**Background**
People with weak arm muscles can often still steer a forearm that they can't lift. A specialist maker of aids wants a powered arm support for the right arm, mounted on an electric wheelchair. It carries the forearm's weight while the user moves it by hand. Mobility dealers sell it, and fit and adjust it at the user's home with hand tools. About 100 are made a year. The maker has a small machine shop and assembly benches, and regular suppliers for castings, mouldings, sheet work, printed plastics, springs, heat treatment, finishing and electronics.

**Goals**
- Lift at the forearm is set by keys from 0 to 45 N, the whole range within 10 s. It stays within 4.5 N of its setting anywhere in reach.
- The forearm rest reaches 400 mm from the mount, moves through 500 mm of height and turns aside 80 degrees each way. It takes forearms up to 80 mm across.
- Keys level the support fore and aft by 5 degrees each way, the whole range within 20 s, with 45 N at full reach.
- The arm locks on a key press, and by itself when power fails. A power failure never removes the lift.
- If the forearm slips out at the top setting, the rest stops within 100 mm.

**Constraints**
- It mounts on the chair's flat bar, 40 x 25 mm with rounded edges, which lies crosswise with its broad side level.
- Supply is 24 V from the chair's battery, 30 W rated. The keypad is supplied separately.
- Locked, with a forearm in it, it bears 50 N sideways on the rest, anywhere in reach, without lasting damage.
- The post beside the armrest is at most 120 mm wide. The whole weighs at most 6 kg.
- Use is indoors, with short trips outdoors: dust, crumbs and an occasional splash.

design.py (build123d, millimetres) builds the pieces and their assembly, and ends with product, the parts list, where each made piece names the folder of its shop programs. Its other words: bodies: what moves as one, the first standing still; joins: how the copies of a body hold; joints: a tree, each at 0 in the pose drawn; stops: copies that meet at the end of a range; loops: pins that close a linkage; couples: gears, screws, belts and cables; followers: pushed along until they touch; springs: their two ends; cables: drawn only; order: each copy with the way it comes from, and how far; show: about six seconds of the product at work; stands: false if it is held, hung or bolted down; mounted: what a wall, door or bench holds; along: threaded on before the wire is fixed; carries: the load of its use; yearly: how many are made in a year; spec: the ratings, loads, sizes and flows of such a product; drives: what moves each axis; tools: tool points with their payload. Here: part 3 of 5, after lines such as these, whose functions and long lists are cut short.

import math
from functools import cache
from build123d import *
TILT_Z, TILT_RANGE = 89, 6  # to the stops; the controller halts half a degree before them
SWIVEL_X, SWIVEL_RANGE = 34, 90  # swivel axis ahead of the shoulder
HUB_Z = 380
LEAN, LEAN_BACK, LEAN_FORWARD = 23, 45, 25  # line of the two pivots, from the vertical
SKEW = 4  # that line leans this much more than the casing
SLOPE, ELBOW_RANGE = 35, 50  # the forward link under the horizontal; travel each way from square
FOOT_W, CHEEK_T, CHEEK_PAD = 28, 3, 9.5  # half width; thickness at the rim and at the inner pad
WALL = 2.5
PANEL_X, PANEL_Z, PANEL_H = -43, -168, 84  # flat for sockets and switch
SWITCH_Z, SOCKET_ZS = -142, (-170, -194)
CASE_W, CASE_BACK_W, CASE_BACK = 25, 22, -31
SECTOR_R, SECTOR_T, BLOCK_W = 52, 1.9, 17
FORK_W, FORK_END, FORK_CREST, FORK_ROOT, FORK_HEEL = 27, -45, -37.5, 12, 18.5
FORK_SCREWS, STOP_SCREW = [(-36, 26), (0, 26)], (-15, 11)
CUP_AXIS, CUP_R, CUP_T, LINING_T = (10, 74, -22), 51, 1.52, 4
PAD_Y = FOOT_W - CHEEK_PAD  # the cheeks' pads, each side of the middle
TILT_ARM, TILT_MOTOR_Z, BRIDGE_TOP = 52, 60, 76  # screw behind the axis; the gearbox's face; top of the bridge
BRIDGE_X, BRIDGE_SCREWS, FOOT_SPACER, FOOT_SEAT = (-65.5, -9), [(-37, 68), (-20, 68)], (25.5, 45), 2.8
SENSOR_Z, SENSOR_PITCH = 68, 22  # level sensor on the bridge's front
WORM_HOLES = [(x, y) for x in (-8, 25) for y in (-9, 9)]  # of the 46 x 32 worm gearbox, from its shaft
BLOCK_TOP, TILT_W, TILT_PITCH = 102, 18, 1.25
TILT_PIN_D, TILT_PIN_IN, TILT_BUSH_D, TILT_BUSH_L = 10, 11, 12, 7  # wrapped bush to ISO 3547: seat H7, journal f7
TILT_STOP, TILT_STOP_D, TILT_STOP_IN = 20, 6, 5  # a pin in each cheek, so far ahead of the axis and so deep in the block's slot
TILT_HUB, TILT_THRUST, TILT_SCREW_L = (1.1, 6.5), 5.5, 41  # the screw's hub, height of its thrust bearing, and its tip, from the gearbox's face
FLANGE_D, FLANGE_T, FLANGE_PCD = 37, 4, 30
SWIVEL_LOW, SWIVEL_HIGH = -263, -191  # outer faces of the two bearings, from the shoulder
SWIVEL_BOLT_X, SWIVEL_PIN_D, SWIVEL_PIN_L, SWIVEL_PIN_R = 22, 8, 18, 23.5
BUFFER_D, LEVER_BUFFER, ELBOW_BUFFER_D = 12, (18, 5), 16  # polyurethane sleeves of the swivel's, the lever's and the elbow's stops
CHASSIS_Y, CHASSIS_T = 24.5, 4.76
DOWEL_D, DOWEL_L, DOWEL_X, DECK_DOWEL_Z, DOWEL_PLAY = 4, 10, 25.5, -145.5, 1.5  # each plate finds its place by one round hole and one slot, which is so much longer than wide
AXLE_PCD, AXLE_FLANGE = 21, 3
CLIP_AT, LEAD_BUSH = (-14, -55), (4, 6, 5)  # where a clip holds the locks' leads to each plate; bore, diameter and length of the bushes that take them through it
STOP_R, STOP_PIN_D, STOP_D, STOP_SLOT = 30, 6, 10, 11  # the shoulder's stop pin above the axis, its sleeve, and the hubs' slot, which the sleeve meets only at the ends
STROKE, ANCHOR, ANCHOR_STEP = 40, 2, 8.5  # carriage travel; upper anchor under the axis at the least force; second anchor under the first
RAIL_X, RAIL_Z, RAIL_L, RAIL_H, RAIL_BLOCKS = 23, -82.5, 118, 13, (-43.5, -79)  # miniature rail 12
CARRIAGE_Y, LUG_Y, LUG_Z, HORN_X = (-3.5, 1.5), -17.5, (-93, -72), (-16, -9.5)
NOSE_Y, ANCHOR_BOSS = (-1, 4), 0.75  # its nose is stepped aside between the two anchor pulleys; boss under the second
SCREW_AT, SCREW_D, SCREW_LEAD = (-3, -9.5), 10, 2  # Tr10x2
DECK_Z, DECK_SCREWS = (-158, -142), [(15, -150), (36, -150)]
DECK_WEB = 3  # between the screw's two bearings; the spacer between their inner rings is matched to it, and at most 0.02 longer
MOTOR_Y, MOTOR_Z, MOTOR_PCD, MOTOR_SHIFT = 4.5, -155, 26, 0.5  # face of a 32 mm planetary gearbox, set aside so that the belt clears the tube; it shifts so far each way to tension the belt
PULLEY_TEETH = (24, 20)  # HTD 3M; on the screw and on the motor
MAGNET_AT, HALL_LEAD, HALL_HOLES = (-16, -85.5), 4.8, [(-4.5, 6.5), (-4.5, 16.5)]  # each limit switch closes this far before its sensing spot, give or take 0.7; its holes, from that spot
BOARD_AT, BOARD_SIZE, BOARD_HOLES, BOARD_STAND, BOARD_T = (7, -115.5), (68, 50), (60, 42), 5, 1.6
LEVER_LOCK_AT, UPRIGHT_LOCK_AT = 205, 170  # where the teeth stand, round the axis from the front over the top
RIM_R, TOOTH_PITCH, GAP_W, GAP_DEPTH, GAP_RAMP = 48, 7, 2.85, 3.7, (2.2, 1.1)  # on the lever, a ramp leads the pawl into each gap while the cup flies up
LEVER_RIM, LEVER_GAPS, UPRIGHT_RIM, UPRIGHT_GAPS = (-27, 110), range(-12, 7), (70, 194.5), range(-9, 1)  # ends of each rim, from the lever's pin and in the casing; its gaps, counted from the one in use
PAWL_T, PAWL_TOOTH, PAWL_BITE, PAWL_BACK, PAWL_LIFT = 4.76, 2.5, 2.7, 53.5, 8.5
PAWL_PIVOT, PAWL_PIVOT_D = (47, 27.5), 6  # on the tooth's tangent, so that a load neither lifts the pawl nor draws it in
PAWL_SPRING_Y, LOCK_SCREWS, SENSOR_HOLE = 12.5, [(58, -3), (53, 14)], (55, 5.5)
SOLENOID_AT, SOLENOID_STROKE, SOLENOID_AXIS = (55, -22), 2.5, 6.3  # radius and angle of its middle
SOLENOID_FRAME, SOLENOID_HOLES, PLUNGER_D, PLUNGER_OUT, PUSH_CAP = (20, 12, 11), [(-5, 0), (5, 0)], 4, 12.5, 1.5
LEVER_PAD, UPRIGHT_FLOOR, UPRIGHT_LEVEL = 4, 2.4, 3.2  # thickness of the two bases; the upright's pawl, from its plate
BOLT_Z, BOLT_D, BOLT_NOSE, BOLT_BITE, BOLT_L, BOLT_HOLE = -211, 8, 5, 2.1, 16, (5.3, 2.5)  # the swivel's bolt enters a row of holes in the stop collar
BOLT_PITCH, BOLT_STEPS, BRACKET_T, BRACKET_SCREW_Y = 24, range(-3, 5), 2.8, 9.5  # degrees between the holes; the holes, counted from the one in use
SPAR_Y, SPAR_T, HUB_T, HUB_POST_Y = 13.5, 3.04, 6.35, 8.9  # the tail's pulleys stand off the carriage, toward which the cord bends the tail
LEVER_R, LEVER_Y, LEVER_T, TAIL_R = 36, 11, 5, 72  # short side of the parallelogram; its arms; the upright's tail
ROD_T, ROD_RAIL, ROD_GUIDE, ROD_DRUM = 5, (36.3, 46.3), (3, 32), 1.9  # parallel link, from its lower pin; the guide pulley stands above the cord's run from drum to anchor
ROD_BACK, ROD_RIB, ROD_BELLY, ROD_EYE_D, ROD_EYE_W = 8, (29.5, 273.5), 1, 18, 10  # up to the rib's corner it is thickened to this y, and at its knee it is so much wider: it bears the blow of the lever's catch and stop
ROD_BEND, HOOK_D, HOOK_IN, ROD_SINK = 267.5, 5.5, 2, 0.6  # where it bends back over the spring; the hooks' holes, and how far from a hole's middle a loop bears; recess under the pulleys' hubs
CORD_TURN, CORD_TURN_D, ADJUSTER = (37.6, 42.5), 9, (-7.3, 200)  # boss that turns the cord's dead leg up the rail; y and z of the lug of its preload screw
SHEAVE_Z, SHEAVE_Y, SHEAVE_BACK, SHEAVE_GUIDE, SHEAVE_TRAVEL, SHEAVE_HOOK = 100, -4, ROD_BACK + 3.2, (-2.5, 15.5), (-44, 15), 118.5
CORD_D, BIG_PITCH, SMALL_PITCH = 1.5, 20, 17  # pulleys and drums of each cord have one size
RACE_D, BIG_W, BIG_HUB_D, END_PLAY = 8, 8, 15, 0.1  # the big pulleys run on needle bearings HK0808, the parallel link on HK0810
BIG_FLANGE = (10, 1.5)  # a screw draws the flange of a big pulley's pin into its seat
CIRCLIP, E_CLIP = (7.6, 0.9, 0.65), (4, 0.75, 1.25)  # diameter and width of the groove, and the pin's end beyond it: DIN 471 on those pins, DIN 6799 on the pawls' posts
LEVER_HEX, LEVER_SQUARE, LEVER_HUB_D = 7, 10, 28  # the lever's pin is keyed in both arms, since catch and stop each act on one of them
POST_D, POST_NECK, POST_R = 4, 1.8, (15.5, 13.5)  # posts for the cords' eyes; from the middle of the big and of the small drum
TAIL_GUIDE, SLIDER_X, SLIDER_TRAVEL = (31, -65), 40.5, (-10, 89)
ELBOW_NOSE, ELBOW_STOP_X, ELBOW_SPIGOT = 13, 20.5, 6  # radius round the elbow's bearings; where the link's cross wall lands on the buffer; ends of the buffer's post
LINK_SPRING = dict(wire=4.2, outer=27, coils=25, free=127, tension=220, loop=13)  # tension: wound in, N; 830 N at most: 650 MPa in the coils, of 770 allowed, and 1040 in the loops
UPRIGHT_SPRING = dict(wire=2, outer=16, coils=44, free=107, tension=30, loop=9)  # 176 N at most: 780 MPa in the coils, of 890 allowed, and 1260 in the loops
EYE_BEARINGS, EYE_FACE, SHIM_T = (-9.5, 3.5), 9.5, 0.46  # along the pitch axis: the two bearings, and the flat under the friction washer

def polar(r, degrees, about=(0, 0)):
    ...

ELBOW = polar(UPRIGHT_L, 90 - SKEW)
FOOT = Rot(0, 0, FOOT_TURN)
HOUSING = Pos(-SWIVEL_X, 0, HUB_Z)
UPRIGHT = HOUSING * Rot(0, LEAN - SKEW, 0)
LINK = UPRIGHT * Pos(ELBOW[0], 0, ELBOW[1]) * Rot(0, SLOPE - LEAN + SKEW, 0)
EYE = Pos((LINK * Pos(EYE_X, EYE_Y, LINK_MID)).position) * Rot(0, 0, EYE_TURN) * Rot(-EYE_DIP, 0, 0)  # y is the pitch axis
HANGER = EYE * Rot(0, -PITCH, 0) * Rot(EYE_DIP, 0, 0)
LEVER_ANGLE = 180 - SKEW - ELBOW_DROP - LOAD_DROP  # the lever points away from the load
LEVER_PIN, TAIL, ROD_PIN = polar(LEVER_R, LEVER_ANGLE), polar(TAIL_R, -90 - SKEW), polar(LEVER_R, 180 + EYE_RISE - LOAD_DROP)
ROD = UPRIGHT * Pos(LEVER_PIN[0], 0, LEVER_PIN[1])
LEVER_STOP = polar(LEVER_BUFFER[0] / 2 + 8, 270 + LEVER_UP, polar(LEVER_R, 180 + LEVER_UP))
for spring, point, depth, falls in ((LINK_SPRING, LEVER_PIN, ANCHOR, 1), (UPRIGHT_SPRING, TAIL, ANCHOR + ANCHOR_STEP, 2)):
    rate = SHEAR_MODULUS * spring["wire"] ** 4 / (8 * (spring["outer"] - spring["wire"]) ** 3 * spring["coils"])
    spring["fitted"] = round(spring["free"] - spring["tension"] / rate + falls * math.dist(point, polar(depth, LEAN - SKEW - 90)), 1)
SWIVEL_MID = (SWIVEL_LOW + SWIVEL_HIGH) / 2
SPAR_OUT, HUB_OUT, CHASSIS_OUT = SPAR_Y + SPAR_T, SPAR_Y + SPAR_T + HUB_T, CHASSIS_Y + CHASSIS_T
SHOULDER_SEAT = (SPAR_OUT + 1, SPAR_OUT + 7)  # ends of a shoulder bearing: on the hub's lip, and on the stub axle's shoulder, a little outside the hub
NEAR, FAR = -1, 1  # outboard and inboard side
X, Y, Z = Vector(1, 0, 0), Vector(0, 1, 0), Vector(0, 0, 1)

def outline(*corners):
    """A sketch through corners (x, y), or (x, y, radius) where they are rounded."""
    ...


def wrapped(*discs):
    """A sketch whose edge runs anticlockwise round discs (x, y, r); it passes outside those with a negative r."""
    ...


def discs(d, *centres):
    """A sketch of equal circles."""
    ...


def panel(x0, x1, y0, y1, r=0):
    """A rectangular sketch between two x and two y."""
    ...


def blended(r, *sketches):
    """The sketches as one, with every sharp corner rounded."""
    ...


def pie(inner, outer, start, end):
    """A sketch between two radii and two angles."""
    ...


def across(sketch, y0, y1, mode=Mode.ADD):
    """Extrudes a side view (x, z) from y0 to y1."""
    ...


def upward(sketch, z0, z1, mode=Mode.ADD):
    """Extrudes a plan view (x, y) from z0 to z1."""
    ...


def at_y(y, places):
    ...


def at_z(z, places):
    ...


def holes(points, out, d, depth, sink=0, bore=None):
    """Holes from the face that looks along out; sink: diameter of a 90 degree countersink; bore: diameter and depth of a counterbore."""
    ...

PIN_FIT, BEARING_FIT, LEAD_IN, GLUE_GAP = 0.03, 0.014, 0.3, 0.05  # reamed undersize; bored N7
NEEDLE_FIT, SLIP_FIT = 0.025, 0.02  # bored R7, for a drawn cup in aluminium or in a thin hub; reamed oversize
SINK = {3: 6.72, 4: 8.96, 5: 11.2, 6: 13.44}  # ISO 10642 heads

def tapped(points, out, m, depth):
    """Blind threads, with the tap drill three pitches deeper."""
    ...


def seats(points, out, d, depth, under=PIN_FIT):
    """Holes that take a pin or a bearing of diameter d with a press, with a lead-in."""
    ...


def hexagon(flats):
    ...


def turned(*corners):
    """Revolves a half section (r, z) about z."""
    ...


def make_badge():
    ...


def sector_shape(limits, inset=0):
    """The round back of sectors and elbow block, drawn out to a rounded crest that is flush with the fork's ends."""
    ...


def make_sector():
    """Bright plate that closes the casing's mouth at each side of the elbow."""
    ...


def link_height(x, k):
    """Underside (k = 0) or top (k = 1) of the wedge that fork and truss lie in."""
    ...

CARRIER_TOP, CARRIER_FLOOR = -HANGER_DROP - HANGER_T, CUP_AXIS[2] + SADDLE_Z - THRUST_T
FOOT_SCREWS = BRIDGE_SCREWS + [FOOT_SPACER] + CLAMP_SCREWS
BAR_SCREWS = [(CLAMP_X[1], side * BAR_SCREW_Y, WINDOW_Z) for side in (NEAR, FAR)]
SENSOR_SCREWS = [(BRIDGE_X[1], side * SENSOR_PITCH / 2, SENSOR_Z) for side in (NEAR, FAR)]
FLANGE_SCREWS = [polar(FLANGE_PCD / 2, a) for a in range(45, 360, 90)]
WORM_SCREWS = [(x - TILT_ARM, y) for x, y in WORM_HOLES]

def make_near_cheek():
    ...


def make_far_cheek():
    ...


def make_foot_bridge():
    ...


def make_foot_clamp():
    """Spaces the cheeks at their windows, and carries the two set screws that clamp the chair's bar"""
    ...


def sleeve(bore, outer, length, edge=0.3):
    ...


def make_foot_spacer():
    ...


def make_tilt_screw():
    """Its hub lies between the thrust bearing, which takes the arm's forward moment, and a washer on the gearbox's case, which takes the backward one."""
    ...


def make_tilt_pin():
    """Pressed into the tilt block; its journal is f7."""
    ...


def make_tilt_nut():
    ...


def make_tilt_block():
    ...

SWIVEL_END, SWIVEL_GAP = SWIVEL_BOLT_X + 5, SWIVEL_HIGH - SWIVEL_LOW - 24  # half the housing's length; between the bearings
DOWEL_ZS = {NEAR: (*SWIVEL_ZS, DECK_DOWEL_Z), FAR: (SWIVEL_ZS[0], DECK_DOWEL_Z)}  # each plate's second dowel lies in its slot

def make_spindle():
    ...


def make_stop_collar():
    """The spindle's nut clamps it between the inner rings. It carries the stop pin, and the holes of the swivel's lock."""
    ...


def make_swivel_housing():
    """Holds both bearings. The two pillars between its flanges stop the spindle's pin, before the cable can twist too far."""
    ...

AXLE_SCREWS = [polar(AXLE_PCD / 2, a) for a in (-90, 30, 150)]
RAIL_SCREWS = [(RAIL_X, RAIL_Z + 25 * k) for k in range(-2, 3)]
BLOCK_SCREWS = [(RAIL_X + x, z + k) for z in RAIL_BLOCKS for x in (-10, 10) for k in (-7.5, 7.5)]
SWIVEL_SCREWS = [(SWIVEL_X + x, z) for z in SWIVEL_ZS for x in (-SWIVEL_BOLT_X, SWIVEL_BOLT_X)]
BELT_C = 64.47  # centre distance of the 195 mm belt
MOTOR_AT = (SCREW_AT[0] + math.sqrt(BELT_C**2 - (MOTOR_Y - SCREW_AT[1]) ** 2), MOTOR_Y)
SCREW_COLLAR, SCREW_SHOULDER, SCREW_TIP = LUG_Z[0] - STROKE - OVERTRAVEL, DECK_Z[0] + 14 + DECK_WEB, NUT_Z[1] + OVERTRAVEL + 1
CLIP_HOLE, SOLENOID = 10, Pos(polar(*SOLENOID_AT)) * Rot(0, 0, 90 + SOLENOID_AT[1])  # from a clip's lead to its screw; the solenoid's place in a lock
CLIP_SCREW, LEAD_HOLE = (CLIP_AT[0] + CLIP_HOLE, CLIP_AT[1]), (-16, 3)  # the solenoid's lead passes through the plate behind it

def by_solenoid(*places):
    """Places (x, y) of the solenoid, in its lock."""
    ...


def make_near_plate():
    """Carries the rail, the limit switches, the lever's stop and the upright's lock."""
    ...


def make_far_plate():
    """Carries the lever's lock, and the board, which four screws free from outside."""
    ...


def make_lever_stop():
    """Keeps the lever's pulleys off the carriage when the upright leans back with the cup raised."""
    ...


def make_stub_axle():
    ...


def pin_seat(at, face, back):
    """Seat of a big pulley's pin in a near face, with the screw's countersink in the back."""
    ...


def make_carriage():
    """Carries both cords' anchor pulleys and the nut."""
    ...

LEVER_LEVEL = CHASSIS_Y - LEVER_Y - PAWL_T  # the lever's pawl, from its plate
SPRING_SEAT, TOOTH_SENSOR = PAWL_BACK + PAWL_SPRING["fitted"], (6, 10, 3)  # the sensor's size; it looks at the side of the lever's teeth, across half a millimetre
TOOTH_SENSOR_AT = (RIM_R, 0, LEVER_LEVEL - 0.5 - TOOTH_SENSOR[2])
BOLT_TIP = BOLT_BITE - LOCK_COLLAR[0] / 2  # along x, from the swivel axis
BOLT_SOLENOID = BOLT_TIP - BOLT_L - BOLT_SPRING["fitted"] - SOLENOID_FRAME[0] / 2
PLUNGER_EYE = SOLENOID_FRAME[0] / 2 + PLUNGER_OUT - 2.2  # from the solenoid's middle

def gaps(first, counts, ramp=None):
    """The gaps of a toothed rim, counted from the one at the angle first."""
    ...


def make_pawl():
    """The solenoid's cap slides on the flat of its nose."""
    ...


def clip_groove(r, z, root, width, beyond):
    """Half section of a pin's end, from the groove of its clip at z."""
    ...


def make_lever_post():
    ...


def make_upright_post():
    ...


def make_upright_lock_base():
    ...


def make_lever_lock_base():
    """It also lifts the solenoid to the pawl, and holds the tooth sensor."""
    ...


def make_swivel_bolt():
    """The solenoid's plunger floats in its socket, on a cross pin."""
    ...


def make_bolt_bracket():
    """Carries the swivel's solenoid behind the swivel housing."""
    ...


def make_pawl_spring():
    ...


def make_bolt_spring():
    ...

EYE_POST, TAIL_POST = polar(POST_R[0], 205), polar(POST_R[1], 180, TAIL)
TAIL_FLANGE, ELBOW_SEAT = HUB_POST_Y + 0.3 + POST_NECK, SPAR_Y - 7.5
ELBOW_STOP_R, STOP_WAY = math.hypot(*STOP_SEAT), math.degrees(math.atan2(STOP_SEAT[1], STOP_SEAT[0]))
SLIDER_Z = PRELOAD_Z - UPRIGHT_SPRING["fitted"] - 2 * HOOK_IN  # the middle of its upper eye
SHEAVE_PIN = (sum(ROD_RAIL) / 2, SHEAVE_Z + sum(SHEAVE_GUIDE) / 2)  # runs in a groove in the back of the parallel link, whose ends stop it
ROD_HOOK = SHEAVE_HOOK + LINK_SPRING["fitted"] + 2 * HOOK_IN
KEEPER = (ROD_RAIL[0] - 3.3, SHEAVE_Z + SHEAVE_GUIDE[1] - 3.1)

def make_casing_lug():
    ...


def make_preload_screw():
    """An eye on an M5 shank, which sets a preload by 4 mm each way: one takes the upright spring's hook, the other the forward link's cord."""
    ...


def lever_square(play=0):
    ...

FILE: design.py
def make_lever_sector():
    """The lever's far side, with the teeth of its lock and catch."""
    low, high = [180 + angle for angle in LEVER_RIM]
    with BuildSketch() as shape:
        Circle(LEVER_HUB_D / 2)
        add(pie(0, RIM_R, low, high))
        fillet(shape.vertices().sort_by_distance((0, 0, 0))[:2], 5)
        add(gaps(LEVER_LOCK_AT + LEAN - SKEW + 180 - LEVER_ANGLE, LEVER_GAPS, GAP_RAMP), mode=Mode.SUBTRACT)
        for start in (200, 245):
            add(blended(3, pie(15.5, 38.5, start, start + 34)), mode=Mode.SUBTRACT)
        add(Pos(-LEVER_R, 0) * lever_square(), mode=Mode.SUBTRACT)
    with BuildPart() as sector:
        across(shape.sketch, LEVER_Y, LEVER_Y + PAWL_T)
        seats([(0, LEVER_Y + PAWL_T, 0)], Y, 19, PAWL_T, BEARING_FIT)  # ISO 6800 bearing
    return sector.part


LEVER_PIN_ENDS, LEVER_RACE = (-LEVER_Y - LEVER_T, LEVER_Y + PAWL_T), (0.5 - LEVER_Y, ROD_BACK + END_PLAY)


def lever_pin_blank():
    (near, far), (low, high), r = LEVER_PIN_ENDS, LEVER_RACE, RACE_D / 2
    with BuildPart() as pin:
        turned((0, near), (r - 0.6, near), (r - 0.1, near + 0.5), (r - 0.1, low), (r, low), (r, high), (7, high), (7, LEVER_Y), (6.3, LEVER_Y), (6.3, far - 0.8), (5.5, far), (0, far))
    return pin.part


def make_lever_pin():
    """Hardened race of two needle bearings. Its hexagon and its square slide into the lever's sides, and their bond sets after the stub axles have lined both up."""
    with BuildPart() as pin:
        add(lever_pin_blank())
        upward(discs(16) - hexagon(LEVER_HEX - GLUE_GAP), LEVER_PIN_ENDS[0], LEVER_RACE[0], Mode.SUBTRACT)
        upward(discs(16) - lever_square(GLUE_GAP), LEVER_Y, LEVER_PIN_ENDS[1], Mode.SUBTRACT)
    return pin.part


def make_bearing_spacer():
    with BuildPart() as spacer:
        add(sleeve(8.03, 10.4, DECK_WEB, 0.2))
    return spacer.part


def make_parallel_link():
    """From the lever to the elbow block, cranked round its spring."""
    (rear, front), x, top, t, eye = ROD_RAIL, ELBOW[0], ROD_BEND, ROD_T / 2, ROD_EYE_D / 2
    bar = wrapped((0, 0, 11), (21, 22, -9), (front + ROD_BELLY - 16, 47, 16), (front - 9, top, 9), (x + 14, top + 18.5, -9), (x + 10, ELBOW[1] - 10.5, -5), (*ELBOW, eye), (x - 10, ELBOW[1] - 10.5, -5),
                  (x - 2, ROD_HOOK - 2, 4), (x + 2, ROD_HOOK - 2, 4), (rear - 4, ROD_HOOK - 3.5, -4), (rear - 2.5, 55, -2.5), (17, 38, 12), (*ROD_GUIDE, 7.5), (-11, 14.5, -5), (*EYE_POST, 4.5))
    y, z = ADJUSTER
    with BuildPart() as link:
        across(bar, -t, ROD_BACK)
        across(outline((0, 250), (ROD_RIB[0], 250), (*ROD_RIB, 2), (front + 1, ROD_RIB[1]), (front + 1, 340), (0, 340)), t, ROD_BACK, Mode.SUBTRACT)
        across(discs(ROD_EYE_D, ELBOW), -ROD_EYE_W / 2, ROD_EYE_W / 2)
        across(discs(BIG_PITCH + 3, (x, SHEAVE_Z + SHEAVE_TRAVEL[0])), -t, ROD_BACK, Mode.SUBTRACT)  # room for the sheave
        across(discs(BIG_PITCH - CORD_D), -t, -t - ROD_DRUM)  # the cord's fixed drum
        across(discs(CORD_TURN_D, CORD_TURN), -t, SHEAVE_Y - CORD_D)
        across(panel(rear, front, z - 4, z + 4), -t, y - 4.7)  # lug of the preload screw
        for recess in (discs(BIG_HUB_D + 0.6), Pos(ROD_GUIDE) * Rot(0, 0, -40) * panel(-20, 20, -BIG_HUB_D / 2 - 0.3, BIG_HUB_D / 2 + 0.3)):  # for the pulleys' hubs; the guide's runs out on both sides
            across(recess, -t - ROD_DRUM, ROD_SINK - t, Mode.SUBTRACT)
        seats([(0, ROD_BACK, 0), (x, ROD_EYE_W / 2, ELBOW[1])], Y, 12, ROD_EYE_W, NEEDLE_FIT)
        across(wrapped(*[(SHEAVE_PIN[0], SHEAVE_PIN[1] + travel, 1.6) for travel in SHEAVE_TRAVEL]), ROD_BACK, ROD_BACK - 2, Mode.SUBTRACT)
        pin_seat(ROD_GUIDE, ROD_SINK - t, ROD_BACK)
        for places, d in (([(x, ROD_HOOK)], HOOK_D), ([CORD_TURN], 4), ([EYE_POST], POST_D - PIN_FIT)):
            holes(at_y(ROD_BACK, places), Y, d, 15)
        holes([((rear + front) / 2, y, z + 4)], Z, 5.2, 8)
    return link.part


def make_cord_post():
    """Takes the sewn eye at a cord's fixed end, behind a smooth head."""
    r = POST_D / 2
    with BuildPart() as post:
        turned((0, -6), (r - 0.3, -6), (r, -5.6), (r, 0), (r + 0.3, 0), (r + 0.3, POST_NECK), (r + 1.3, POST_NECK), (r + 1.3, POST_NECK + 0.6), (r + 1.1, POST_NECK + 0.8), (0, POST_NECK + 0.8))
    return post.part


def make_sheave_block():
    """Hangs on the forward link's spring, with the hook in the plane of the cord, and slides on the parallel link."""
    (rear, front), x, base, back = ROD_RAIL, ELBOW[0], SHEAVE_Y + BIG_W / 2 + END_PLAY, SHEAVE_BACK
    low, top = [SHEAVE_Z + z for z in SHEAVE_GUIDE]
    lug = wrapped((x - 4, top - 2, 2), (x + 6.2, top - 7, -2.5), (*KEEPER, 3.1), (x + 8.5, top + 2.7, -2.5), (x, SHEAVE_HOOK, 6))
    with BuildPart() as block:
        across(wrapped((x, SHEAVE_Z, 7), (x + 9, low - 4.5, -4), (front - 3, low + 2.5, 2.5), (front - 3, top - 2.5, 2.5), (x - 4, top - 2, 2)), base, back)
        across(panel(rear - 0.2, front, low - 2, top + 1), base, ROD_BACK + 0.2, Mode.SUBTRACT)
        across(lug, base, SHEAVE_Y - 2.75)
        across(panel(x + 6.2, rear, top - 10, top + 12), -ROD_T / 2 - 0.2, SHEAVE_Y - 3, Mode.SUBTRACT)  # seat of the keeper
        across(panel(x - 9, rear, top, top + 12), back, SHEAVE_Y + 2.75, Mode.SUBTRACT)  # room for the hook
        pin_seat((x, SHEAVE_Z), base, back)
        holes(at_y(back, [SHEAVE_PIN]), Y, 3 - PIN_FIT, back - ROD_BACK)
        holes(at_y(back, [KEEPER]), Y, 3, 20)
        holes(at_y(back, [(x, SHEAVE_HOOK)]), Y, HOOK_D, 20)
    return block.part


def make_big_pulley():
    """A narrow rim on a hub as wide as its needle bearing; the groove is deeper than the cord."""
    r, rim, hub = (BIG_PITCH - CORD_D) / 2, BIG_PITCH / 2 + 0.8, BIG_HUB_D / 2
    half = [(0, 0), (hub - 0.2, 0), (hub, 0.2), (hub, 2.2), (rim, 2.2), (rim, 3), (r, 3.2)]
    with BuildPart() as wheel:
        turned(*half, *[(x, BIG_W - z) for x, z in half[::-1]])
        seats([(0, 0, BIG_W)], Z, 12, BIG_W, NEEDLE_FIT)
    return wheel.part


def make_small_pulley():
    r, rim = (SMALL_PITCH - CORD_D) / 2, (SMALL_PITCH + CORD_D) / 2 - 0.05
    with BuildPart() as wheel:
        turned((0, 0), (rim, 0), (rim, 0.8), (r, 1.7), (r, 3.3), (rim, 4.2), (rim, 5), (0, 5))
        seats([(0, 0, 5)], Z, 13, 5, BEARING_FIT)  # ISO 686 bearing
    return wheel.part


def big_pin_blank(stock=0):
    (flange, thick), race = BIG_FLANGE, RACE_D / 2 + stock
    foot, r = -END_PLAY - thick, flange / 2 - 0.01 + stock
    with BuildPart() as pin:
        turned((0, foot), (r - 0.3, foot), (r, foot + 0.3), (r, -END_PLAY), (race, -END_PLAY), *clip_groove(race, BIG_W + END_PLAY, *CIRCLIP))
    return pin.part


def make_big_pin():
    """The needles run on it: its race is case-hardened and ground. The screw's clamp bears 7 N m, and the cord's pull asks 4.7 at most."""
    with BuildPart() as pin:
        add(big_pin_blank())
        tapped([(0, 0, -END_PLAY - BIG_FLANGE[1])], -Z, 4, 9.2)
    return pin.part


def make_small_pin():
    with BuildPart() as pin:
        turned((0, 5.8), (3.9, 5.8), (4.1, 5.6), (4.1, 5), (3, 5), (3, -5.3), (2.7, -5.7), (0, -5.7))
    return pin.part


def coil(sizes):
    with BuildPart() as spring:
        upward(discs(sizes["outer"]), 0, sizes["fitted"])
        holes([(0, 0, 0)], -Z, sizes["outer"] - 2 * sizes["wire"], sizes["fitted"])
    return spring.part


def make_link_spring():
    return coil(LINK_SPRING)


def make_upright_spring():
    return coil(UPRIGHT_SPRING)


SLOT_CUTS = [(-135, 14, 11, -55, 25), (-122, 9.5, 6, -20, 20), (-78, 9.5, 6, -15, 15), (-35, 9.5, 6, -15, 10)]  # the parallel link's slot in the elbow block: direction, floor from the axis, width, start and end of each cut


def make_elbow_block():
    """The parallelogram's upper lever, between the two sectors. The flat of its toe meets the buffer with the link fully up."""
    front, waist, r, up = FORK_ROOT - 0.5, SPAR_Y - 0.5, ELBOW_BUFFER_D / 2, STOP_WAY - 2 * ELBOW_RANGE
    toe, root = polar(r + 4, up - 90, polar(ELBOW_STOP_R + 3.5, up)), polar(r - 5, up - 90, polar(ELBOW_NOSE + 5, up))
    limits = wrapped((0, 0, ELBOW_NOSE), (front + r, r, -r), (front - 6, link_height(FORK_ROOT - 6, 1) - 6.3, 6), (-60, link_height(-60, 1) - 0.3, 0), (-60, -14, 0), (-20, -21, -4.9), (*toe, 4), (*root, -5))
    with BuildSketch() as relief:  # room for the spars
        add(outline((-46, 8, 4.9), (-46, -40), (30, -40), (30, 18), (0, 13.5), (0, 8)))
        Circle(13.5)
    with BuildPart() as block:
        across(sector_shape(limits, 0.3), -BLOCK_W, BLOCK_W)
        for way, floor, width, start, end in SLOT_CUTS:
            across(Rot(0, 0, way) * panel(floor, 70, start - 15, end + 15), -width / 2, width / 2, Mode.SUBTRACT)
        for window in (panel(-30, -6, 16, 37.5, 6.5), panel(-27.5, -16.5, -9, 5, 5.4), discs(10.5, (-40, 14.5))):
            across(window, -BLOCK_W, BLOCK_W, Mode.SUBTRACT)
        holes(at_y(BLOCK_W, [(0, 0)]), Y, 15, 2 * BLOCK_W)
        holes(at_y(BLOCK_W, [ROD_PIN]), Y, 8 - PIN_FIT, 2 * BLOCK_W)
        for side in (NEAR, FAR):
            across(relief.sketch, side * waist, side * BLOCK_W, Mode.SUBTRACT)
            seats([(0, side * waist, 0)], Y * side, 22, 7, BEARING_FIT)  # ISO 608 bearings
            holes(at_y(side * BLOCK_W, FORK_SCREWS), Y * side, 5, BLOCK_W, bore=(6, 12))
            tapped(at_y(side * BLOCK_W, [STOP_SCREW]), Y * side, 3, 8)
    return block.part


def make_elbow_spacer():
    with BuildPart() as spacer:
        add(sleeve(8.03, 10.4, 2 * ELBOW_SEAT, 0.2))
    return spacer.part


def make_elbow_bush():
    with BuildPart() as bush:
        turned((4, 0), (5, 0), (5.26, 0.4), (5.26, SPAR_T + 0.5), (7, SPAR_T + 0.5), (7, CASE_W - WALL - SPAR_Y + 0.2), (6.7, CASE_W - WALL - SPAR_Y + 0.5), (4, CASE_W - WALL - SPAR_Y + 0.5))
    return bush.part


def make_elbow_pin():
    end = CASE_W - WALL - 0.1
    with BuildPart() as pin:
        turned((0, -end), (3.6, -end), (3.99, 0.5 - end), (3.99, end - 0.5), (3.6, end), (0, end))
        for side in (NEAR, FAR):
            tapped([(0, 0, side * end)], Z * side, 5, 10.5)
    return pin.part


# ================================================================ Bought parts
KEYS = {"ISO4762": {2: 1.5, 3: 2.5, 4: 3, 5: 4}, "ISO7380": {3: 2, 4: 2.5, 5: 3}, "ISO10642": {3: 2, 4: 2.5, 5: 3, 6: 4}, "ISO4026": {3: 1.5, 4: 2, 6: 3}}
BEARINGS = {686: (6, 8.2, 13, 5), 688: (8, 10.6, 16, 5), 608: (8, 12.5, 22, 7), 708: (8, 12.5, 22, 7), 6800: (10, 12.9, 19, 5), 6901: (12, 15.5, 24, 6), 6004: (20, 27, 42, 12)}  # bore, inner ring, outside, width


@cache
def screw(kind, m, length):
    r = m / 2
    with BuildPart() as part:
        if kind == "ISO4762":
            top, head = m, {2: 3.8, 3: 5.5, 4: 7, 5: 8.5}[m] / 2
            crown = [(head, 0), (head, 0.9 * top), (head - 0.1 * top, top)]
        elif kind == "ISO7380":
            top, head = 0.55 * m, 0.95 * m
            crown = [(head, 0), (head, 0.15 * top), (0.85 * head, 0.7 * top, 0.8 * m), (0.42 * head, top)]
        elif kind == "ISO10642":
            top, crown = 0, [(SINK[m] / 2, 0)]
        else:
            top, crown = 0, []
        turned((0, -length), (0.8 * r, -length), (r, 0.2 * r - length), (r, r - SINK[m] / 2 if kind == "ISO10642" else 0), *crown, (0, top))
        upward(hexagon(KEYS[kind][m]), top, top - 0.45 * m, Mode.SUBTRACT)
    return part.part


@cache
def nut(m, flats, high, collar=0, dome=False):
    """A hexagon nut; collar: the height of a nylon insert or of a dome."""
    with BuildPart() as part:
        upward(hexagon(flats), 0, high)
        if collar:
            upward(discs(0.94 * flats), high, high + collar)
            fillet(part.faces().sort_by(Axis.Z)[-1].edges(), 0.45 * flats if dome else 0.6)
        holes([(0, 0, 0)], -Z, m, high + collar - 3 * dome)
    return part.part


@cache
def ring(bore, outer, length, z=0):
    """Washers, sleeves, bushes, inserts and, without a bore, pins and magnets."""
    with BuildPart() as part:
        upward(discs(outer), z, z + length)
        if bore:
            holes([(0, 0, z)], -Z, bore, length)
    return part.part


def make_e_clip():
    groove, outside, thick = E_CLIP[0], 9, 0.7
    with BuildPart() as clip:
        add(ring(groove, outside, thick))
        upward(panel(0, outside, -0.425 * groove, 0.425 * groove), 0, thick, Mode.SUBTRACT)
    return clip.part


def make_circlip():
    """Sprung into its groove; it thins toward its lugs."""
    r, wide, lug, gap, thick = CIRCLIP[0] / 2, 1.5, 3.2, 1.8, 0.8
    with BuildPart() as clip:
        upward(discs(2 * r + 1.6 * wide, (0, 0.2 * wide)), 0, thick)
        upward(panel(-3.3, 3.3, -r - lug, -0.6 * r), 0, thick)
        upward(discs(2 * (r + lug)), 0, thick, Mode.INTERSECT)
        upward(panel(-gap / 2, gap / 2, -2 * r, 0), 0, thick, Mode.SUBTRACT)
        holes([(0, 0, thick)], Z, 2 * r, thick)
        holes([(side * 2.1, -5.4, thick) for side in (-1, 1)], Z, 1.2, thick)  # for the pliers
    return clip.part


@cache
def inner(size):
    bore, land, _, width = BEARINGS[size]
    return ring(bore, land, width)


@cache
def outer(size):
    _, land, outside, width = BEARINGS[size]
    with BuildPart() as part:
        rim = outside / 2 - 0.16 * (outside - land)
        turned((land / 2 + 0.05, 0.3), (rim, 0.3), (rim, 0), (outside / 2, 0), (outside / 2, width), (rim, width), (rim, width - 0.3), (land / 2 + 0.05, width - 0.3))
    return part.part


@cache
def needle_bearing(width):
    with BuildPart() as part:
        add(sleeve(8.04, 12, width, 0.4))
    return part.part


WAVE_WASHER_OD = 22  # outer diameter
WAVE_WASHER_ID = 15.2  # inner diameter
WAVE_WASHER_T = 0.25  # sheet thickness
WAVE_WASHER_HIGH = 0.9  # working height, as drawn; 1.58 when free


def wave(radius):
    turns = [math.radians(10 * i) for i in range(36)]
    rise = (WAVE_WASHER_HIGH - WAVE_WASHER_T) / 2
    return Edge.make_spline([(radius * math.cos(a), radius * math.sin(a), rise + rise * math.cos(3 * a)) for a in turns], periodic=True)


def make_wave_washer():
    with BuildPart() as washer:
        extrude(Face.make_surface_from_curves(wave(WAVE_WASHER_ID / 2), wave(WAVE_WASHER_OD / 2)), amount=WAVE_WASHER_T, dir=(0, 0, 1))
    return washer.part


def make_lock_nut():
    with BuildPart() as part:  # GUK M20 x 1
        turned((10, 0), (13.5, 0), (16, 1.5), (16, 6.6), (14, 6.6), (14, 8.6), (13, 9.6), (10, 9.6))
        with PolarLocations(16, 4):
            Box(4, 4, 14, mode=Mode.SUBTRACT)
    return part.part


STANDOFF_M = 3  # both threads, major diameter
STANDOFF_PITCH = 0.5  # thread pitch
STANDOFF_L = 5  # length of the hexagon, the height that it gives
STANDOFF_STUD = 6  # stud length
STANDOFF_AF = 5.5  # width across flats
STANDOFF_DEPTH = 3.5  # female thread depth


def make_board_standoff():
    up, down = (Align.CENTER, Align.CENTER, Align.MIN), (Align.CENTER, Align.CENTER, Align.MAX)
    with BuildPart() as standoff:
        Cylinder(0.59 * STANDOFF_AF, STANDOFF_L, align=up)
        chamfer(standoff.edges().filter_by(GeomType.CIRCLE), 0.08 * STANDOFF_AF)  # turned ends, which cut the hexagon's corners
        with BuildSketch():
            RegularPolygon(STANDOFF_AF / 2, 6, major_radius=False, rotation=30)
        extrude(amount=STANDOFF_L, mode=Mode.INTERSECT)
        with Locations((0, 0, STANDOFF_L)):
            Cylinder(STANDOFF_M / 2, STANDOFF_DEPTH, align=down, mode=Mode.SUBTRACT)  # female thread, at its major diameter
        Cylinder(STANDOFF_M / 2 - 0.65 * STANDOFF_PITCH, 1.5 * STANDOFF_PITCH, align=down)  # undercut
        with Locations((0, 0, -1.5 * STANDOFF_PITCH)):
            Cylinder(STANDOFF_M / 2, STANDOFF_STUD - 1.5 * STANDOFF_PITCH, align=down)  # stud
        chamfer(standoff.edges().group_by(Axis.Z)[0], 0.6 * STANDOFF_PITCH)
    return standoff.part


TIE_BUNDLE = 8  # the leads of the tilt motor, its encoder and the level sensor, with the tongue of their guide
TIE_W = 3.6  # strap width
TIE_T = 1.2  # strap thickness
TIE_HEAD_L = 6.4  # head length, along the strap
TIE_HEAD_W = 6.2  # head width
TIE_HEAD_H = 4.6  # head height, outward from the bundle


def make_cable_tie():
    r = TIE_BUNDLE / 2
    with BuildPart() as tie:
        with Locations((-r - TIE_T / 2, 0, -r - TIE_HEAD_H / 2)):
            Box(TIE_HEAD_L, TIE_HEAD_W, TIE_HEAD_H)
            fillet(tie.edges().filter_by(Axis.Z), TIE_HEAD_L / 5)
            fillet(tie.faces().sort_by(Axis.Z)[0].edges(), TIE_T / 3)
            Box(TIE_T * 2, TIE_W + 0.6, TIE_HEAD_H, mode=Mode.SUBTRACT)  # the slot for the tail
            Box(TIE_T, TIE_W, TIE_HEAD_H)  # the tail, cut flush
        with BuildSketch(Plane.XZ):  # the strap leaves the head sideways and comes back down into it
            Circle(r + TIE_T)
            with Locations((-(r + TIE_T) / 2, -(r + TIE_T) / 2)):
                Rectangle(r + TIE_T, r + TIE_T)
            Circle(r, mode=Mode.SUBTRACT)
            with Locations((-r / 2, -r / 2)):
                Rectangle(r, r, mode=Mode.SUBTRACT)
        extrude(amount=TIE_W / 2, both=True)
    return tie.part


CLIP_D, CLIP_BAND = 4, 1.2  # the lead that a P-clip holds; thickness of its band


def make_cable_clip():
    """P-clip: the lead runs along y, over the origin."""
    r = CLIP_D / 2 + CLIP_BAND
    with BuildPart() as clip:
        upward(outline((0, -5), (CLIP_HOLE + 5, -5, 4), (CLIP_HOLE + 5, 5, 4), (0, 5)), 0, 2 * CLIP_BAND)
        across(discs(2 * r, (0, r)), -5, 5)
        holes([(0, 5, r)], Y, CLIP_D, 10)
        holes([(CLIP_HOLE, 0, 0)], -Z, 4.4, 2 * CLIP_BAND)
    return clip.part


def make_solenoid():
    """Open frame and coil; the plunger runs along x."""
    long, wide, high = SOLENOID_FRAME
    with BuildPart() as solenoid:
        upward(panel(-long / 2, long / 2, -wide / 2, wide / 2), 0, high)
        upward(panel(1 - long / 2, long / 2 - 1, -wide, wide), 1, high, Mode.SUBTRACT)
        extrude(Plane.YZ * discs(8.6, (0, SOLENOID_AXIS)), long / 2, both=True)
        holes([(-long / 2, 0, SOLENOID_AXIS)], -X, 1.7, long, bore=(PLUNGER_D + 0.2, 0.7 * long))
        holes(at_z(0, SOLENOID_HOLES), -Z, 2, 1)
    return solenoid.part


def make_plunger():
    """Switched off. The cap on its pin keeps it in the frame."""
    long, r = SOLENOID_FRAME[0], PLUNGER_D / 2
    end, face, cap = -long / 2 - PLUNGER_OUT, 0.2 * long - SOLENOID_STROKE, long / 2 + PUSH_CAP
    with BuildPart() as plunger:
        revolve(Plane.XZ * Pos(0, SOLENOID_AXIS) * outline((end, 0), (cap, 0), (cap, 1.5, 1.2), (long / 2, 1.5), (long / 2, 0.75), (face, 0.75), (face, r), (end, r)), Axis((0, 0, SOLENOID_AXIS), X))
        holes([(-PLUNGER_EYE, r, SOLENOID_AXIS)], Y, 1.5, PLUNGER_D)
    return plunger.part


def make_tooth_sensor():
    deep, wide, high = TOOTH_SENSOR
    with BuildPart() as sensor:
        upward(panel(-deep / 2, deep / 2, -wide / 2, wide / 2, 0.5), 0, high)
    return sensor.part


def rail_section(length, play):
    w, n, h = 6 + play, 5 + play, 8
    half = [(w, -play), (w, h * 0.45), (n, h * 0.58), (n, h * 0.68), (w, h * 0.8), (w, h * 0.95 + play), (w - 0.4, h + play)]
    return extrude(Plane.YZ * outline(*half, *[(-y, z) for y, z in half[::-1]]), length / 2, both=True, mode=Mode.PRIVATE)


def make_rail():
    with BuildPart() as rail:
        add(rail_section(RAIL_L, 0))
        holes([(z - RAIL_Z, 0, 0) for _, z in RAIL_SCREWS], -Z, 4, 8)  # tapped M4 from beneath
    return rail.part


RAIL_BLOCK_HOLES = [(x, y) for x in (-7.5, 7.5) for y in (-10, 10)]


def make_rail_block():
    with BuildPart() as block:
        upward(panel(-10.85, 10.85, -13.5, 13.5), 3, RAIL_H)
        upward(panel(-17.35, 17.35, -13.1, 13.1), 3, 12.5)  # end caps
        add(rail_section(40, 0.15), mode=Mode.SUBTRACT)
        holes(at_z(RAIL_H, RAIL_BLOCK_HOLES), Z, 3, 3.5)
    return block.part


def make_force_motor():
    with BuildPart() as motor:
        turned((3.1, 2), (7.98, 2), (7.98, 0), (15.6, 0), (16, -0.4), (16, -31), (15.5, -31), (15.5, -32), (16, -32), (16, -84, 1), (5, -84), (5, -86), (0, -86), (0, -7), (3.1, -7))
        holes(at_z(0, [polar(MOTOR_PCD / 2, a) for a in range(45, 360, 90)]), Z, 3, 6)
        with Locations((0, 10.5, -86), (0, -10.5, -86)):
            Box(2.8, 0.5, 7)  # terminals
    return motor.part


def shaft_with_flat(z0, z1, flat):
    with BuildPart() as shaft:
        turned((0, z0), (3, z0), (3, z1 - 0.4), (2.6, z1), (0, z1))
        upward(panel(2.5, 4, -4, 4), z1 - flat, z1, Mode.SUBTRACT)
    return shaft.part


def make_tilt_motor():
    with BuildPart() as motor:  # gearbox 46 x 32 x 25, motor 24.4 x 31, and a potted cap over its encoder and terminals
        upward(panel(-14.5, 31.5, -16, 16, 3), -25, 0)
        upward(discs(10), 0, 0.8)
        extrude(Plane.YZ.offset(31.5) * discs(24.4, (0, -12.5)), 31, dir=X)
        extrude(Plane.YZ.offset(62.5) * discs(24.8, (0, -12.5)), 9, dir=X)
        holes([(0, 0, 0.8)], Z, 6.1, 26)
        holes(at_z(0, WORM_HOLES), Z, 3, 5)
    return motor.part


def timing_pulley(teeth, bore, hub, flange, m):
    """HTD 3M for a 9 mm belt, with flanges of that diameter or none; the hub's end lies on z = 0."""
    tip = (teeth * 3 / math.pi - 0.76) / 2
    groove = outline((0.3, 1), (-1.28, 0.92, 0.88), (-1.28, -0.92, 0.88), (0.3, -1))
    with BuildPart() as wheel:
        with BuildSketch(Plane.XY.offset(8.7)):
            Circle(tip)
            with PolarLocations(tip, teeth):
                add(groove, mode=Mode.SUBTRACT)
        extrude(amount=10.3)
        upward(discs(hub), 0, 7.5)
        for z in (7.5, 19):
            upward(discs(flange or hub), z, z + 1.2)
        holes([(0, 0, 0)], -Z, bore, 21)
        holes([(hub / 2, 0, 3.75)], X, m, hub / 2)
    return wheel.part


def make_belt():
    r1, r2 = [n * 3 / (2 * math.pi) for n in PULLEY_TEETH]
    with BuildPart() as belt:
        upward(wrapped((0, 0, r1 + 0.8), (BELT_C, 0, r2 + 0.8)), -4.5, 4.5)
        upward(wrapped((0, 0, r1 - 0.38), (BELT_C, 0, r2 - 0.38)), -4.5, 4.5, Mode.SUBTRACT)
    return belt.part


def make_hall_switch():
    """Its sensing spot lies at the origin."""
    with BuildPart() as switch:
        upward(panel(-8, 3, -3, 20, 1), -1.5, 1.5)
        holes(at_z(1.5, HALL_HOLES), Z, 3.2, 3)
    return switch.part


def make_level_sensor():
    with BuildPart() as sensor:
        upward(panel(-7, 7, -15, 15, 2), 0, 2)
        upward(panel(-7, 7, -7, 7, 1), 2, 5)
        holes([(0, side * SENSOR_PITCH / 2, 2) for side in (NEAR, FAR)], Z, 3.2, 2)
    return sensor.part


def gx_socket(pins):
    """GX12 panel socket: the panel's back lies on z = 0."""
    with BuildPart() as socket:
        turned((0, -6.5), (6, -6.5), (6, -2), (7.5, -2), (7.5, 0), (6, 0), (6, 9.1), (5.6, 9.5), (4.8, 9.5), (4.8, 1), (0, 1))
        upward(discs(1, *[polar(2.7, 90 + 360 * (k + 0.5) / pins) for k in range(pins)]), -10, 7.5)
        upward(panel(-1.1, 1.1, 4.2, 5.4), 1, 10, Mode.SUBTRACT)  # keyway
    return socket.part

def make_rocker_switch():
    with BuildPart() as switch:
        upward(panel(-9.5, 9.5, -6.35, 6.35), -11, 0)
        upward(panel(-10.5, 10.5, -7.5, 7.5, 1), 0, 2)
        across(outline((-8, 2), (8, 2), (8, 5.1), (0, 3.1), (-8, 2.2)), -5, 5)
        with Locations((-3.5, 0, -14.05), (3.5, 0, -14.05)):
            Box(0.8, 4.8, 6.1)
    return switch.part


# ================================================================ Assembly
SIDES = (NEAR, FAR)
TILT_SCREW = FOOT * Pos(-TILT_ARM, 0, TILT_MOTOR_Z)
SWIVEL = HOUSING * Pos(SWIVEL_X, 0, 0)
LEAD_SCREW = HOUSING * Pos(*SCREW_AT)
FORCE_MOTOR = HOUSING * Pos(*MOTOR_AT, MOTOR_Z) * Rot(180, 0, 0)
PULLEY_Z = DECK_Z[0] - 3
SCREW_PULLEY, MOTOR_PULLEY = [HOUSING * Pos(*at, PULLEY_Z) * Rot(180, 0, 0) for at in (SCREW_AT, MOTOR_AT)]
BELT = LEAD_SCREW * Pos(0, 0, PULLEY_Z - 13.85) * Rot(0, 0, math.degrees(math.asin((MOTOR_Y - SCREW_AT[1]) / BELT_C)))
BOARD = HOUSING * Pos(BOARD_AT[0], CHASSIS_Y - BOARD_STAND, BOARD_AT[1]) * Rot(90, 0, 0)
PANEL = [HOUSING * Pos(PANEL_X, 0, z) * Rot(0, -90, 0) for z in (*SOCKET_ZS, SWITCH_Z)]
YAW_PIN = HANGER * Pos(*CUP_AXIS[:2], CARRIER_FLOOR)
SWIVEL_PIN = FOOT * Pos(-SWIVEL_PIN_R, 0, HUB_Z + SWIVEL_MID) * Rot(0, 90, 0)
LINK_SPRING_FOOT = ROD * Pos(ELBOW[0], SHEAVE_Y, SHEAVE_HOOK + HOOK_IN) * Rot(math.degrees(math.asin(SHEAVE_Y / LINK_SPRING["fitted"])), 0, 0)
UPRIGHT_SPRING_FOOT = UPRIGHT * Pos(SLIDER_X, 0, SLIDER_Z + HOOK_IN)


def flank(frame, side, y, at=(0, 0)):
    """A place on that side of the frame, y from its middle, with z pointing outward."""
    return frame * Pos(at[0], side * y, at[1]) * Rot(0, 0, 90 + 90 * side) * Rot(90, 0, 0)


def flanks(frame, y, places=((0, 0),)):
    return [flank(frame, side, y, at) for side in SIDES for at in places]


BIG_YS = [NOSE_Y[0] - END_PLAY - BIG_W / 2, ROD_SINK - ROD_T / 2 - END_PLAY - BIG_W / 2, SHEAVE_Y, 0.5 - LEVER_Y + END_PLAY + BIG_W / 2]  # the cord's plane at anchor, guide, sheave and lever
BIG_PULLEYS = [flank(frame, NEAR, -y - BIG_W / 2, at) for (frame, at), y in zip(((HOUSING, (0, -ANCHOR)), (ROD, ROD_GUIDE), (ROD, (ELBOW[0], SHEAVE_Z)), (ROD, (0, 0))), BIG_YS)]
SMALL_PULLEYS = [flank(HOUSING, FAR, NOSE_Y[1] + ANCHOR_BOSS, (0, -ANCHOR - ANCHOR_STEP)), flank(UPRIGHT, NEAR, -HUB_POST_Y, TAIL), flank(UPRIGHT, NEAR, -HUB_POST_Y, TAIL_GUIDE)]
CORD_EYE = ROD * Pos(sum(ROD_RAIL) / 2, ADJUSTER[0], ADJUSTER[1] - 14.5)
LOCKS = [flank(HOUSING, NEAR, -CHASSIS_Y) * Rot(0, 0, LEVER_LOCK_AT), flank(HOUSING, FAR, -CHASSIS_Y) * Rot(0, 0, 180 - UPRIGHT_LOCK_AT)]
PAWLS = [lock * Pos(0, 0, level) for lock, level in zip(LOCKS, (LEVER_LEVEL, UPRIGHT_LEVEL))]
STUDS = [*[lock * Pos(PAWL_PIVOT) for lock in LOCKS], flank(HOUSING, FAR, -CHASSIS_Y, LEVER_STOP)]
SOLENOIDS = [LOCKS[0] * SOLENOID * Pos(0, 0, LEVER_PAD), LOCKS[1] * SOLENOID, SWIVEL * Pos(BOLT_SOLENOID, 0, BOLT_Z - SOLENOID_AXIS) * Rot(0, 0, 180)]
PAWL_SPRING_FEET = [place * Pos(PAWL_BACK, PAWL_SPRING_Y, PAWL_T / 2) * Rot(0, 90, 0) for place in PAWLS]
BOLT = SWIVEL * Pos(BOLT_TIP, 0, BOLT_Z) * Rot(0, -90, 0)
BOLT_SPRING_FOOT = BOLT * Pos(0, 0, BOLT_L)
SEATS = {  # of the ball bearings
    "Swivel": [SWIVEL * Pos(0, 0, z) for z in (SWIVEL_LOW, SWIVEL_HIGH - 12)],
    "Screw": [LEAD_SCREW * Pos(0, 0, z) for z in (SCREW_SHOULDER - 7, DECK_Z[0])],
    "Shoulder": flanks(HOUSING, SHOULDER_SEAT[0]),
    "Lever": flanks(HOUSING, LEVER_Y),
    "Elbow": flanks(LINK, ELBOW_SEAT),
    "Cup": [flank(EYE, FAR, y) for y in EYE_BEARINGS[::-1]],
}

if __name__ == "__main__":
    stub_axle, sector, bearing_spacer, elbow_bush = make_stub_axle(), make_sector(), make_bearing_spacer(), make_elbow_bush()
    pawl, pawl_spring, solenoid, plunger, cable_clip = make_pawl(), make_pawl_spring(), make_solenoid(), make_plunger(), make_cable_clip()
    big_pulley, small_pulley, big_pin, small_pin, badge = make_big_pulley(), make_small_pulley(), make_big_pin(), make_small_pin(), make_badge()
    rail_block, hall_switch, board_standoff, e_clip, circlip = make_rail_block(), make_hall_switch(), make_board_standoff(), make_e_clip(), make_circlip()
    tilt_pin, casing_lug, cord_post, preload_screw = make_tilt_pin(), make_casing_lug(), make_cord_post(), make_preload_screw()
    assembly = Compound(children=[
        FOOT * make_near_cheek(),  # Near cheek-1
        FOOT * make_far_cheek(),  # Far cheek-1
        FOOT * make_foot_bridge(),  # Foot bridge-1
        flank(FOOT, FAR, -PAD_Y, FOOT_SPACER) * make_foot_spacer(),  # Foot spacer-1
        FOOT * make_foot_clamp(),  # Foot clamp-1
        *[FOOT * Pos(at) * Rot(0, 90, 0) * Pos(0, 0, 0.5) * screw("ISO4026", 6, 16) for at in BAR_SCREWS],  # Bar screw
        *[flank(FOOT, FAR, FOOT_W - FOOT_SEAT, at) * screw("ISO7380", 5, 50) for at in FOOT_SCREWS],  # Foot screw
        *[place * ring(TILT_PIN_D + 0.04, TILT_BUSH_D, TILT_BUSH_L) for place in flanks(FOOT, PAD_Y, [(0, TILT_Z)])],  # Tilt bush
        *[place * ring(0, TILT_STOP_D, 12) for place in flanks(FOOT, PAD_Y - TILT_STOP_IN, [(TILT_STOP, TILT_Z)])],  # Tilt stop pin
        FOOT * Pos(BRIDGE_X[1], 0, SENSOR_Z) * Rot(0, 90, 0) * make_level_sensor(),  # Level sensor-1
        *[FOOT * Pos(at) * Rot(0, 90, 0) * Pos(0, 0, 2) * screw("ISO7380", 3, 6) for at in SENSOR_SCREWS],  # Sensor screw
        TILT_SCREW * make_tilt_motor(),  # Tilt motor-1
        TILT_SCREW * Rot(0, 0, 180) * shaft_with_flat(-20, 14, 12),  # Tilt motor shaft-1
        *[FOOT * Pos(*at, BRIDGE_TOP) * screw("ISO10642", 3, 20) for at in WORM_SCREWS],  # Tilt motor screw
        TILT_SCREW * make_tilt_screw(),  # Tilt screw-1
        TILT_SCREW * Pos(-6.5, 0, sum(TILT_HUB) / 2) * Rot(0, -90, 0) * screw("ISO4026", 3, 4),  # Small set screw-1
        TILT_SCREW * ring(10.2, 17.8, 1),  # Tilt washer-1
        TILT_SCREW * ring(10, 17.8, 1.6, TILT_HUB[1]),  # Tilt bearing inner-1
        TILT_SCREW * ring(10.2, 18, TILT_THRUST - 1.65, TILT_HUB[1] + 1.65),  # Tilt bearing outer-1
        TILT_SCREW * ring(10.04, 12, 4, TILT_HUB[1] + TILT_THRUST),  # Tilt screw bush-1
        flank(FOOT, NEAR, 0, (-TILT_ARM, TILT_Z)) * make_tilt_nut(),  # Tilt nut-1
        FOOT * make_tilt_block(),  # Tilt block-1
        *[place * tilt_pin for place in flanks(FOOT, PAD_Y - TILT_PIN_IN, [(0, TILT_Z)])],  # Tilt pin
        FOOT * Pos(0, 0, BLOCK_TOP) * make_spindle(),  # Spindle-1
        *[FOOT * Pos(*at, BLOCK_TOP + FLANGE_T) * screw("ISO4762", 4, 12) for at in FLANGE_SCREWS],  # Flange screw
        *[place * inner(6004) for place in SEATS["Swivel"]],  # Swivel bearing inner
        *[place * outer(6004) for place in SEATS["Swivel"]],  # Swivel bearing outer
        FOOT * Pos(0, 0, HUB_Z + SWIVEL_MID) * make_stop_collar(),  # Stop collar-1
        SWIVEL_PIN * ring(0, SWIVEL_PIN_D, SWIVEL_PIN_L),  # Swivel stop pin-1
        SWIVEL_PIN * ring(SWIVEL_PIN_D + GLUE_GAP, BUFFER_D, 7),  # Swivel buffer-1
        SWIVEL * Pos(0, 0, SWIVEL_HIGH) * make_lock_nut(),  # Spindle nut-1
        SWIVEL * make_swivel_housing(),  # Swivel housing-1
        BOLT * make_swivel_bolt(),  # Swivel bolt-1
        SOLENOIDS[2] * Pos(-PLUNGER_EYE, BOLT_D / 2, SOLENOID_AXIS) * Rot(90, 0, 0) * ring(0, 1.5, BOLT_D),  # Bolt pin-1
        BOLT_SPRING_FOOT * make_bolt_spring(),  # Bolt spring-1
        SWIVEL * make_bolt_bracket(),  # Bolt bracket-1
        *[SWIVEL * Pos(-SWIVEL_END - BRACKET_T, side * BRACKET_SCREW_Y, BOLT_Z) * Rot(0, -90, 0) * screw("ISO7380", 3, 8) for side in SIDES],  # Bracket screw
        HOUSING * make_near_plate(),  # Near plate-1
        HOUSING * make_far_plate(),  # Far plate-1
        *[place * screw("ISO7380", 4, 12) for place in flanks(HOUSING, CHASSIS_OUT, SWIVEL_SCREWS + DECK_SCREWS)],  # Chassis screw
        *[flank(HOUSING, side, CHASSIS_OUT - DOWEL_L, (DOWEL_X, z)) * ring(0, DOWEL_D, DOWEL_L) for side in SIDES for z in DOWEL_ZS[side]],  # Chassis dowel
        *[place * stub_axle for place in flanks(HOUSING, CHASSIS_OUT)],  # Stub axle
        *[place * screw("ISO4762", 3, 8) for place in flanks(HOUSING, CHASSIS_OUT + AXLE_FLANGE, AXLE_SCREWS)],  # Axle screw
        *[place * ring(0, STOP_PIN_D, 16) for place in flanks(HOUSING, CHASSIS_Y - 7.5, [(0, STOP_R)])],  # Shoulder stop pin
        *[place * ring(STOP_PIN_D + GLUE_GAP, STOP_D, 7) for place in flanks(HOUSING, CHASSIS_Y - 7, [(0, STOP_R)])],  # Shoulder buffer
        STUDS[2] * make_lever_stop(),  # Lever stop-1
        flank(HOUSING, NEAR, LEVER_Y, LEVER_STOP) * ring(8 + GLUE_GAP, *LEVER_BUFFER),  # Lever buffer-1
        STUDS[0] * make_lever_post(),  # Lever post-1
        STUDS[1] * make_upright_post(),  # Upright post-1
        *[place * Rot(180, 0, 0) * Pos(0, 0, CHASSIS_T) * ring(6.4, 12, 1.6) for place in STUDS],  # Stud washer
        *[place * Rot(180, 0, 0) * Pos(0, 0, CHASSIS_T + 1.6) * nut(6, 10, 5.2) for place in STUDS],  # Stud nut
        *[place * pawl for place in PAWLS],  # Pawl
        *[place * Pos(*PAWL_PIVOT, PAWL_T + END_PLAY) * e_clip for place in PAWLS],  # Pawl clip
        *[place * pawl_spring for place in PAWL_SPRING_FEET],  # Pawl spring
        LOCKS[0] * make_lever_lock_base(),  # Lever lock base-1
        LOCKS[1] * make_upright_lock_base(),  # Upright lock base-1
        *[LOCKS[0] * Pos(*at, LEVER_PAD) * screw("ISO10642", 3, 8) for at in LOCK_SCREWS],  # Lever base screw
        *[LOCKS[1] * Pos(*at, UPRIGHT_FLOOR) * screw("ISO10642", 3, 6) for at in LOCK_SCREWS],  # Upright base screw
        LOCKS[0] * Pos(TOOTH_SENSOR_AT) * make_tooth_sensor(),  # Tooth sensor-1
        *[place * solenoid for place in SOLENOIDS],  # Solenoid
        *[place * plunger for place in SOLENOIDS],  # Plunger
        *[SOLENOIDS[0] * Pos(*at, -LEVER_PAD - CHASSIS_T) * Rot(180, 0, 0) * screw("ISO4762", 2, 10) for at in SOLENOID_HOLES],  # Lever solenoid screw
        *[SOLENOIDS[1] * Pos(*at, -CHASSIS_T) * Rot(180, 0, 0) * screw("ISO4762", 2, 6) for at in SOLENOID_HOLES],  # Upright solenoid screw
        *[SOLENOIDS[2] * Pos(*at, -BRACKET_T) * Rot(180, 0, 0) * screw("ISO4762", 2, 4) for at in SOLENOID_HOLES],  # Swivel solenoid screw
        *[LOCKS[n] * Pos(*at, -LEAD_BUSH[2]) * ring(*LEAD_BUSH) for n, at in ((1, *by_solenoid(LEAD_HOLE)), (0, *by_solenoid(LEAD_HOLE)), (0, SENSOR_HOLE))],  # Lead bush
        *[flank(HOUSING, side, CHASSIS_OUT, CLIP_AT) * Rot(0, 0, 90 + 90 * side) * cable_clip for side in SIDES],  # Cable clip
        *[place * screw("ISO7380", 4, 8) for place in flanks(HOUSING, CHASSIS_OUT + 2 * CLIP_BAND, [CLIP_SCREW])],  # Clip screw
        flank(HOUSING, FAR, -CHASSIS_Y, (RAIL_X, RAIL_Z)) * Rot(0, 0, 90) * make_rail(),  # Rail-1
        *[flank(HOUSING, FAR, -CHASSIS_Y, (RAIL_X, z)) * Rot(0, 0, 90) * rail_block for z in RAIL_BLOCKS],  # Rail block
        *[flank(HOUSING, NEAR, CHASSIS_OUT, at) * screw("ISO7380", 4, 10) for at in RAIL_SCREWS],  # Rail screw
        HOUSING * make_carriage(),  # Carriage-1
        *[flank(HOUSING, FAR, CARRIAGE_Y[1] - 4, at) * screw("ISO4762", 3, 12) for at in BLOCK_SCREWS],  # Carriage screw
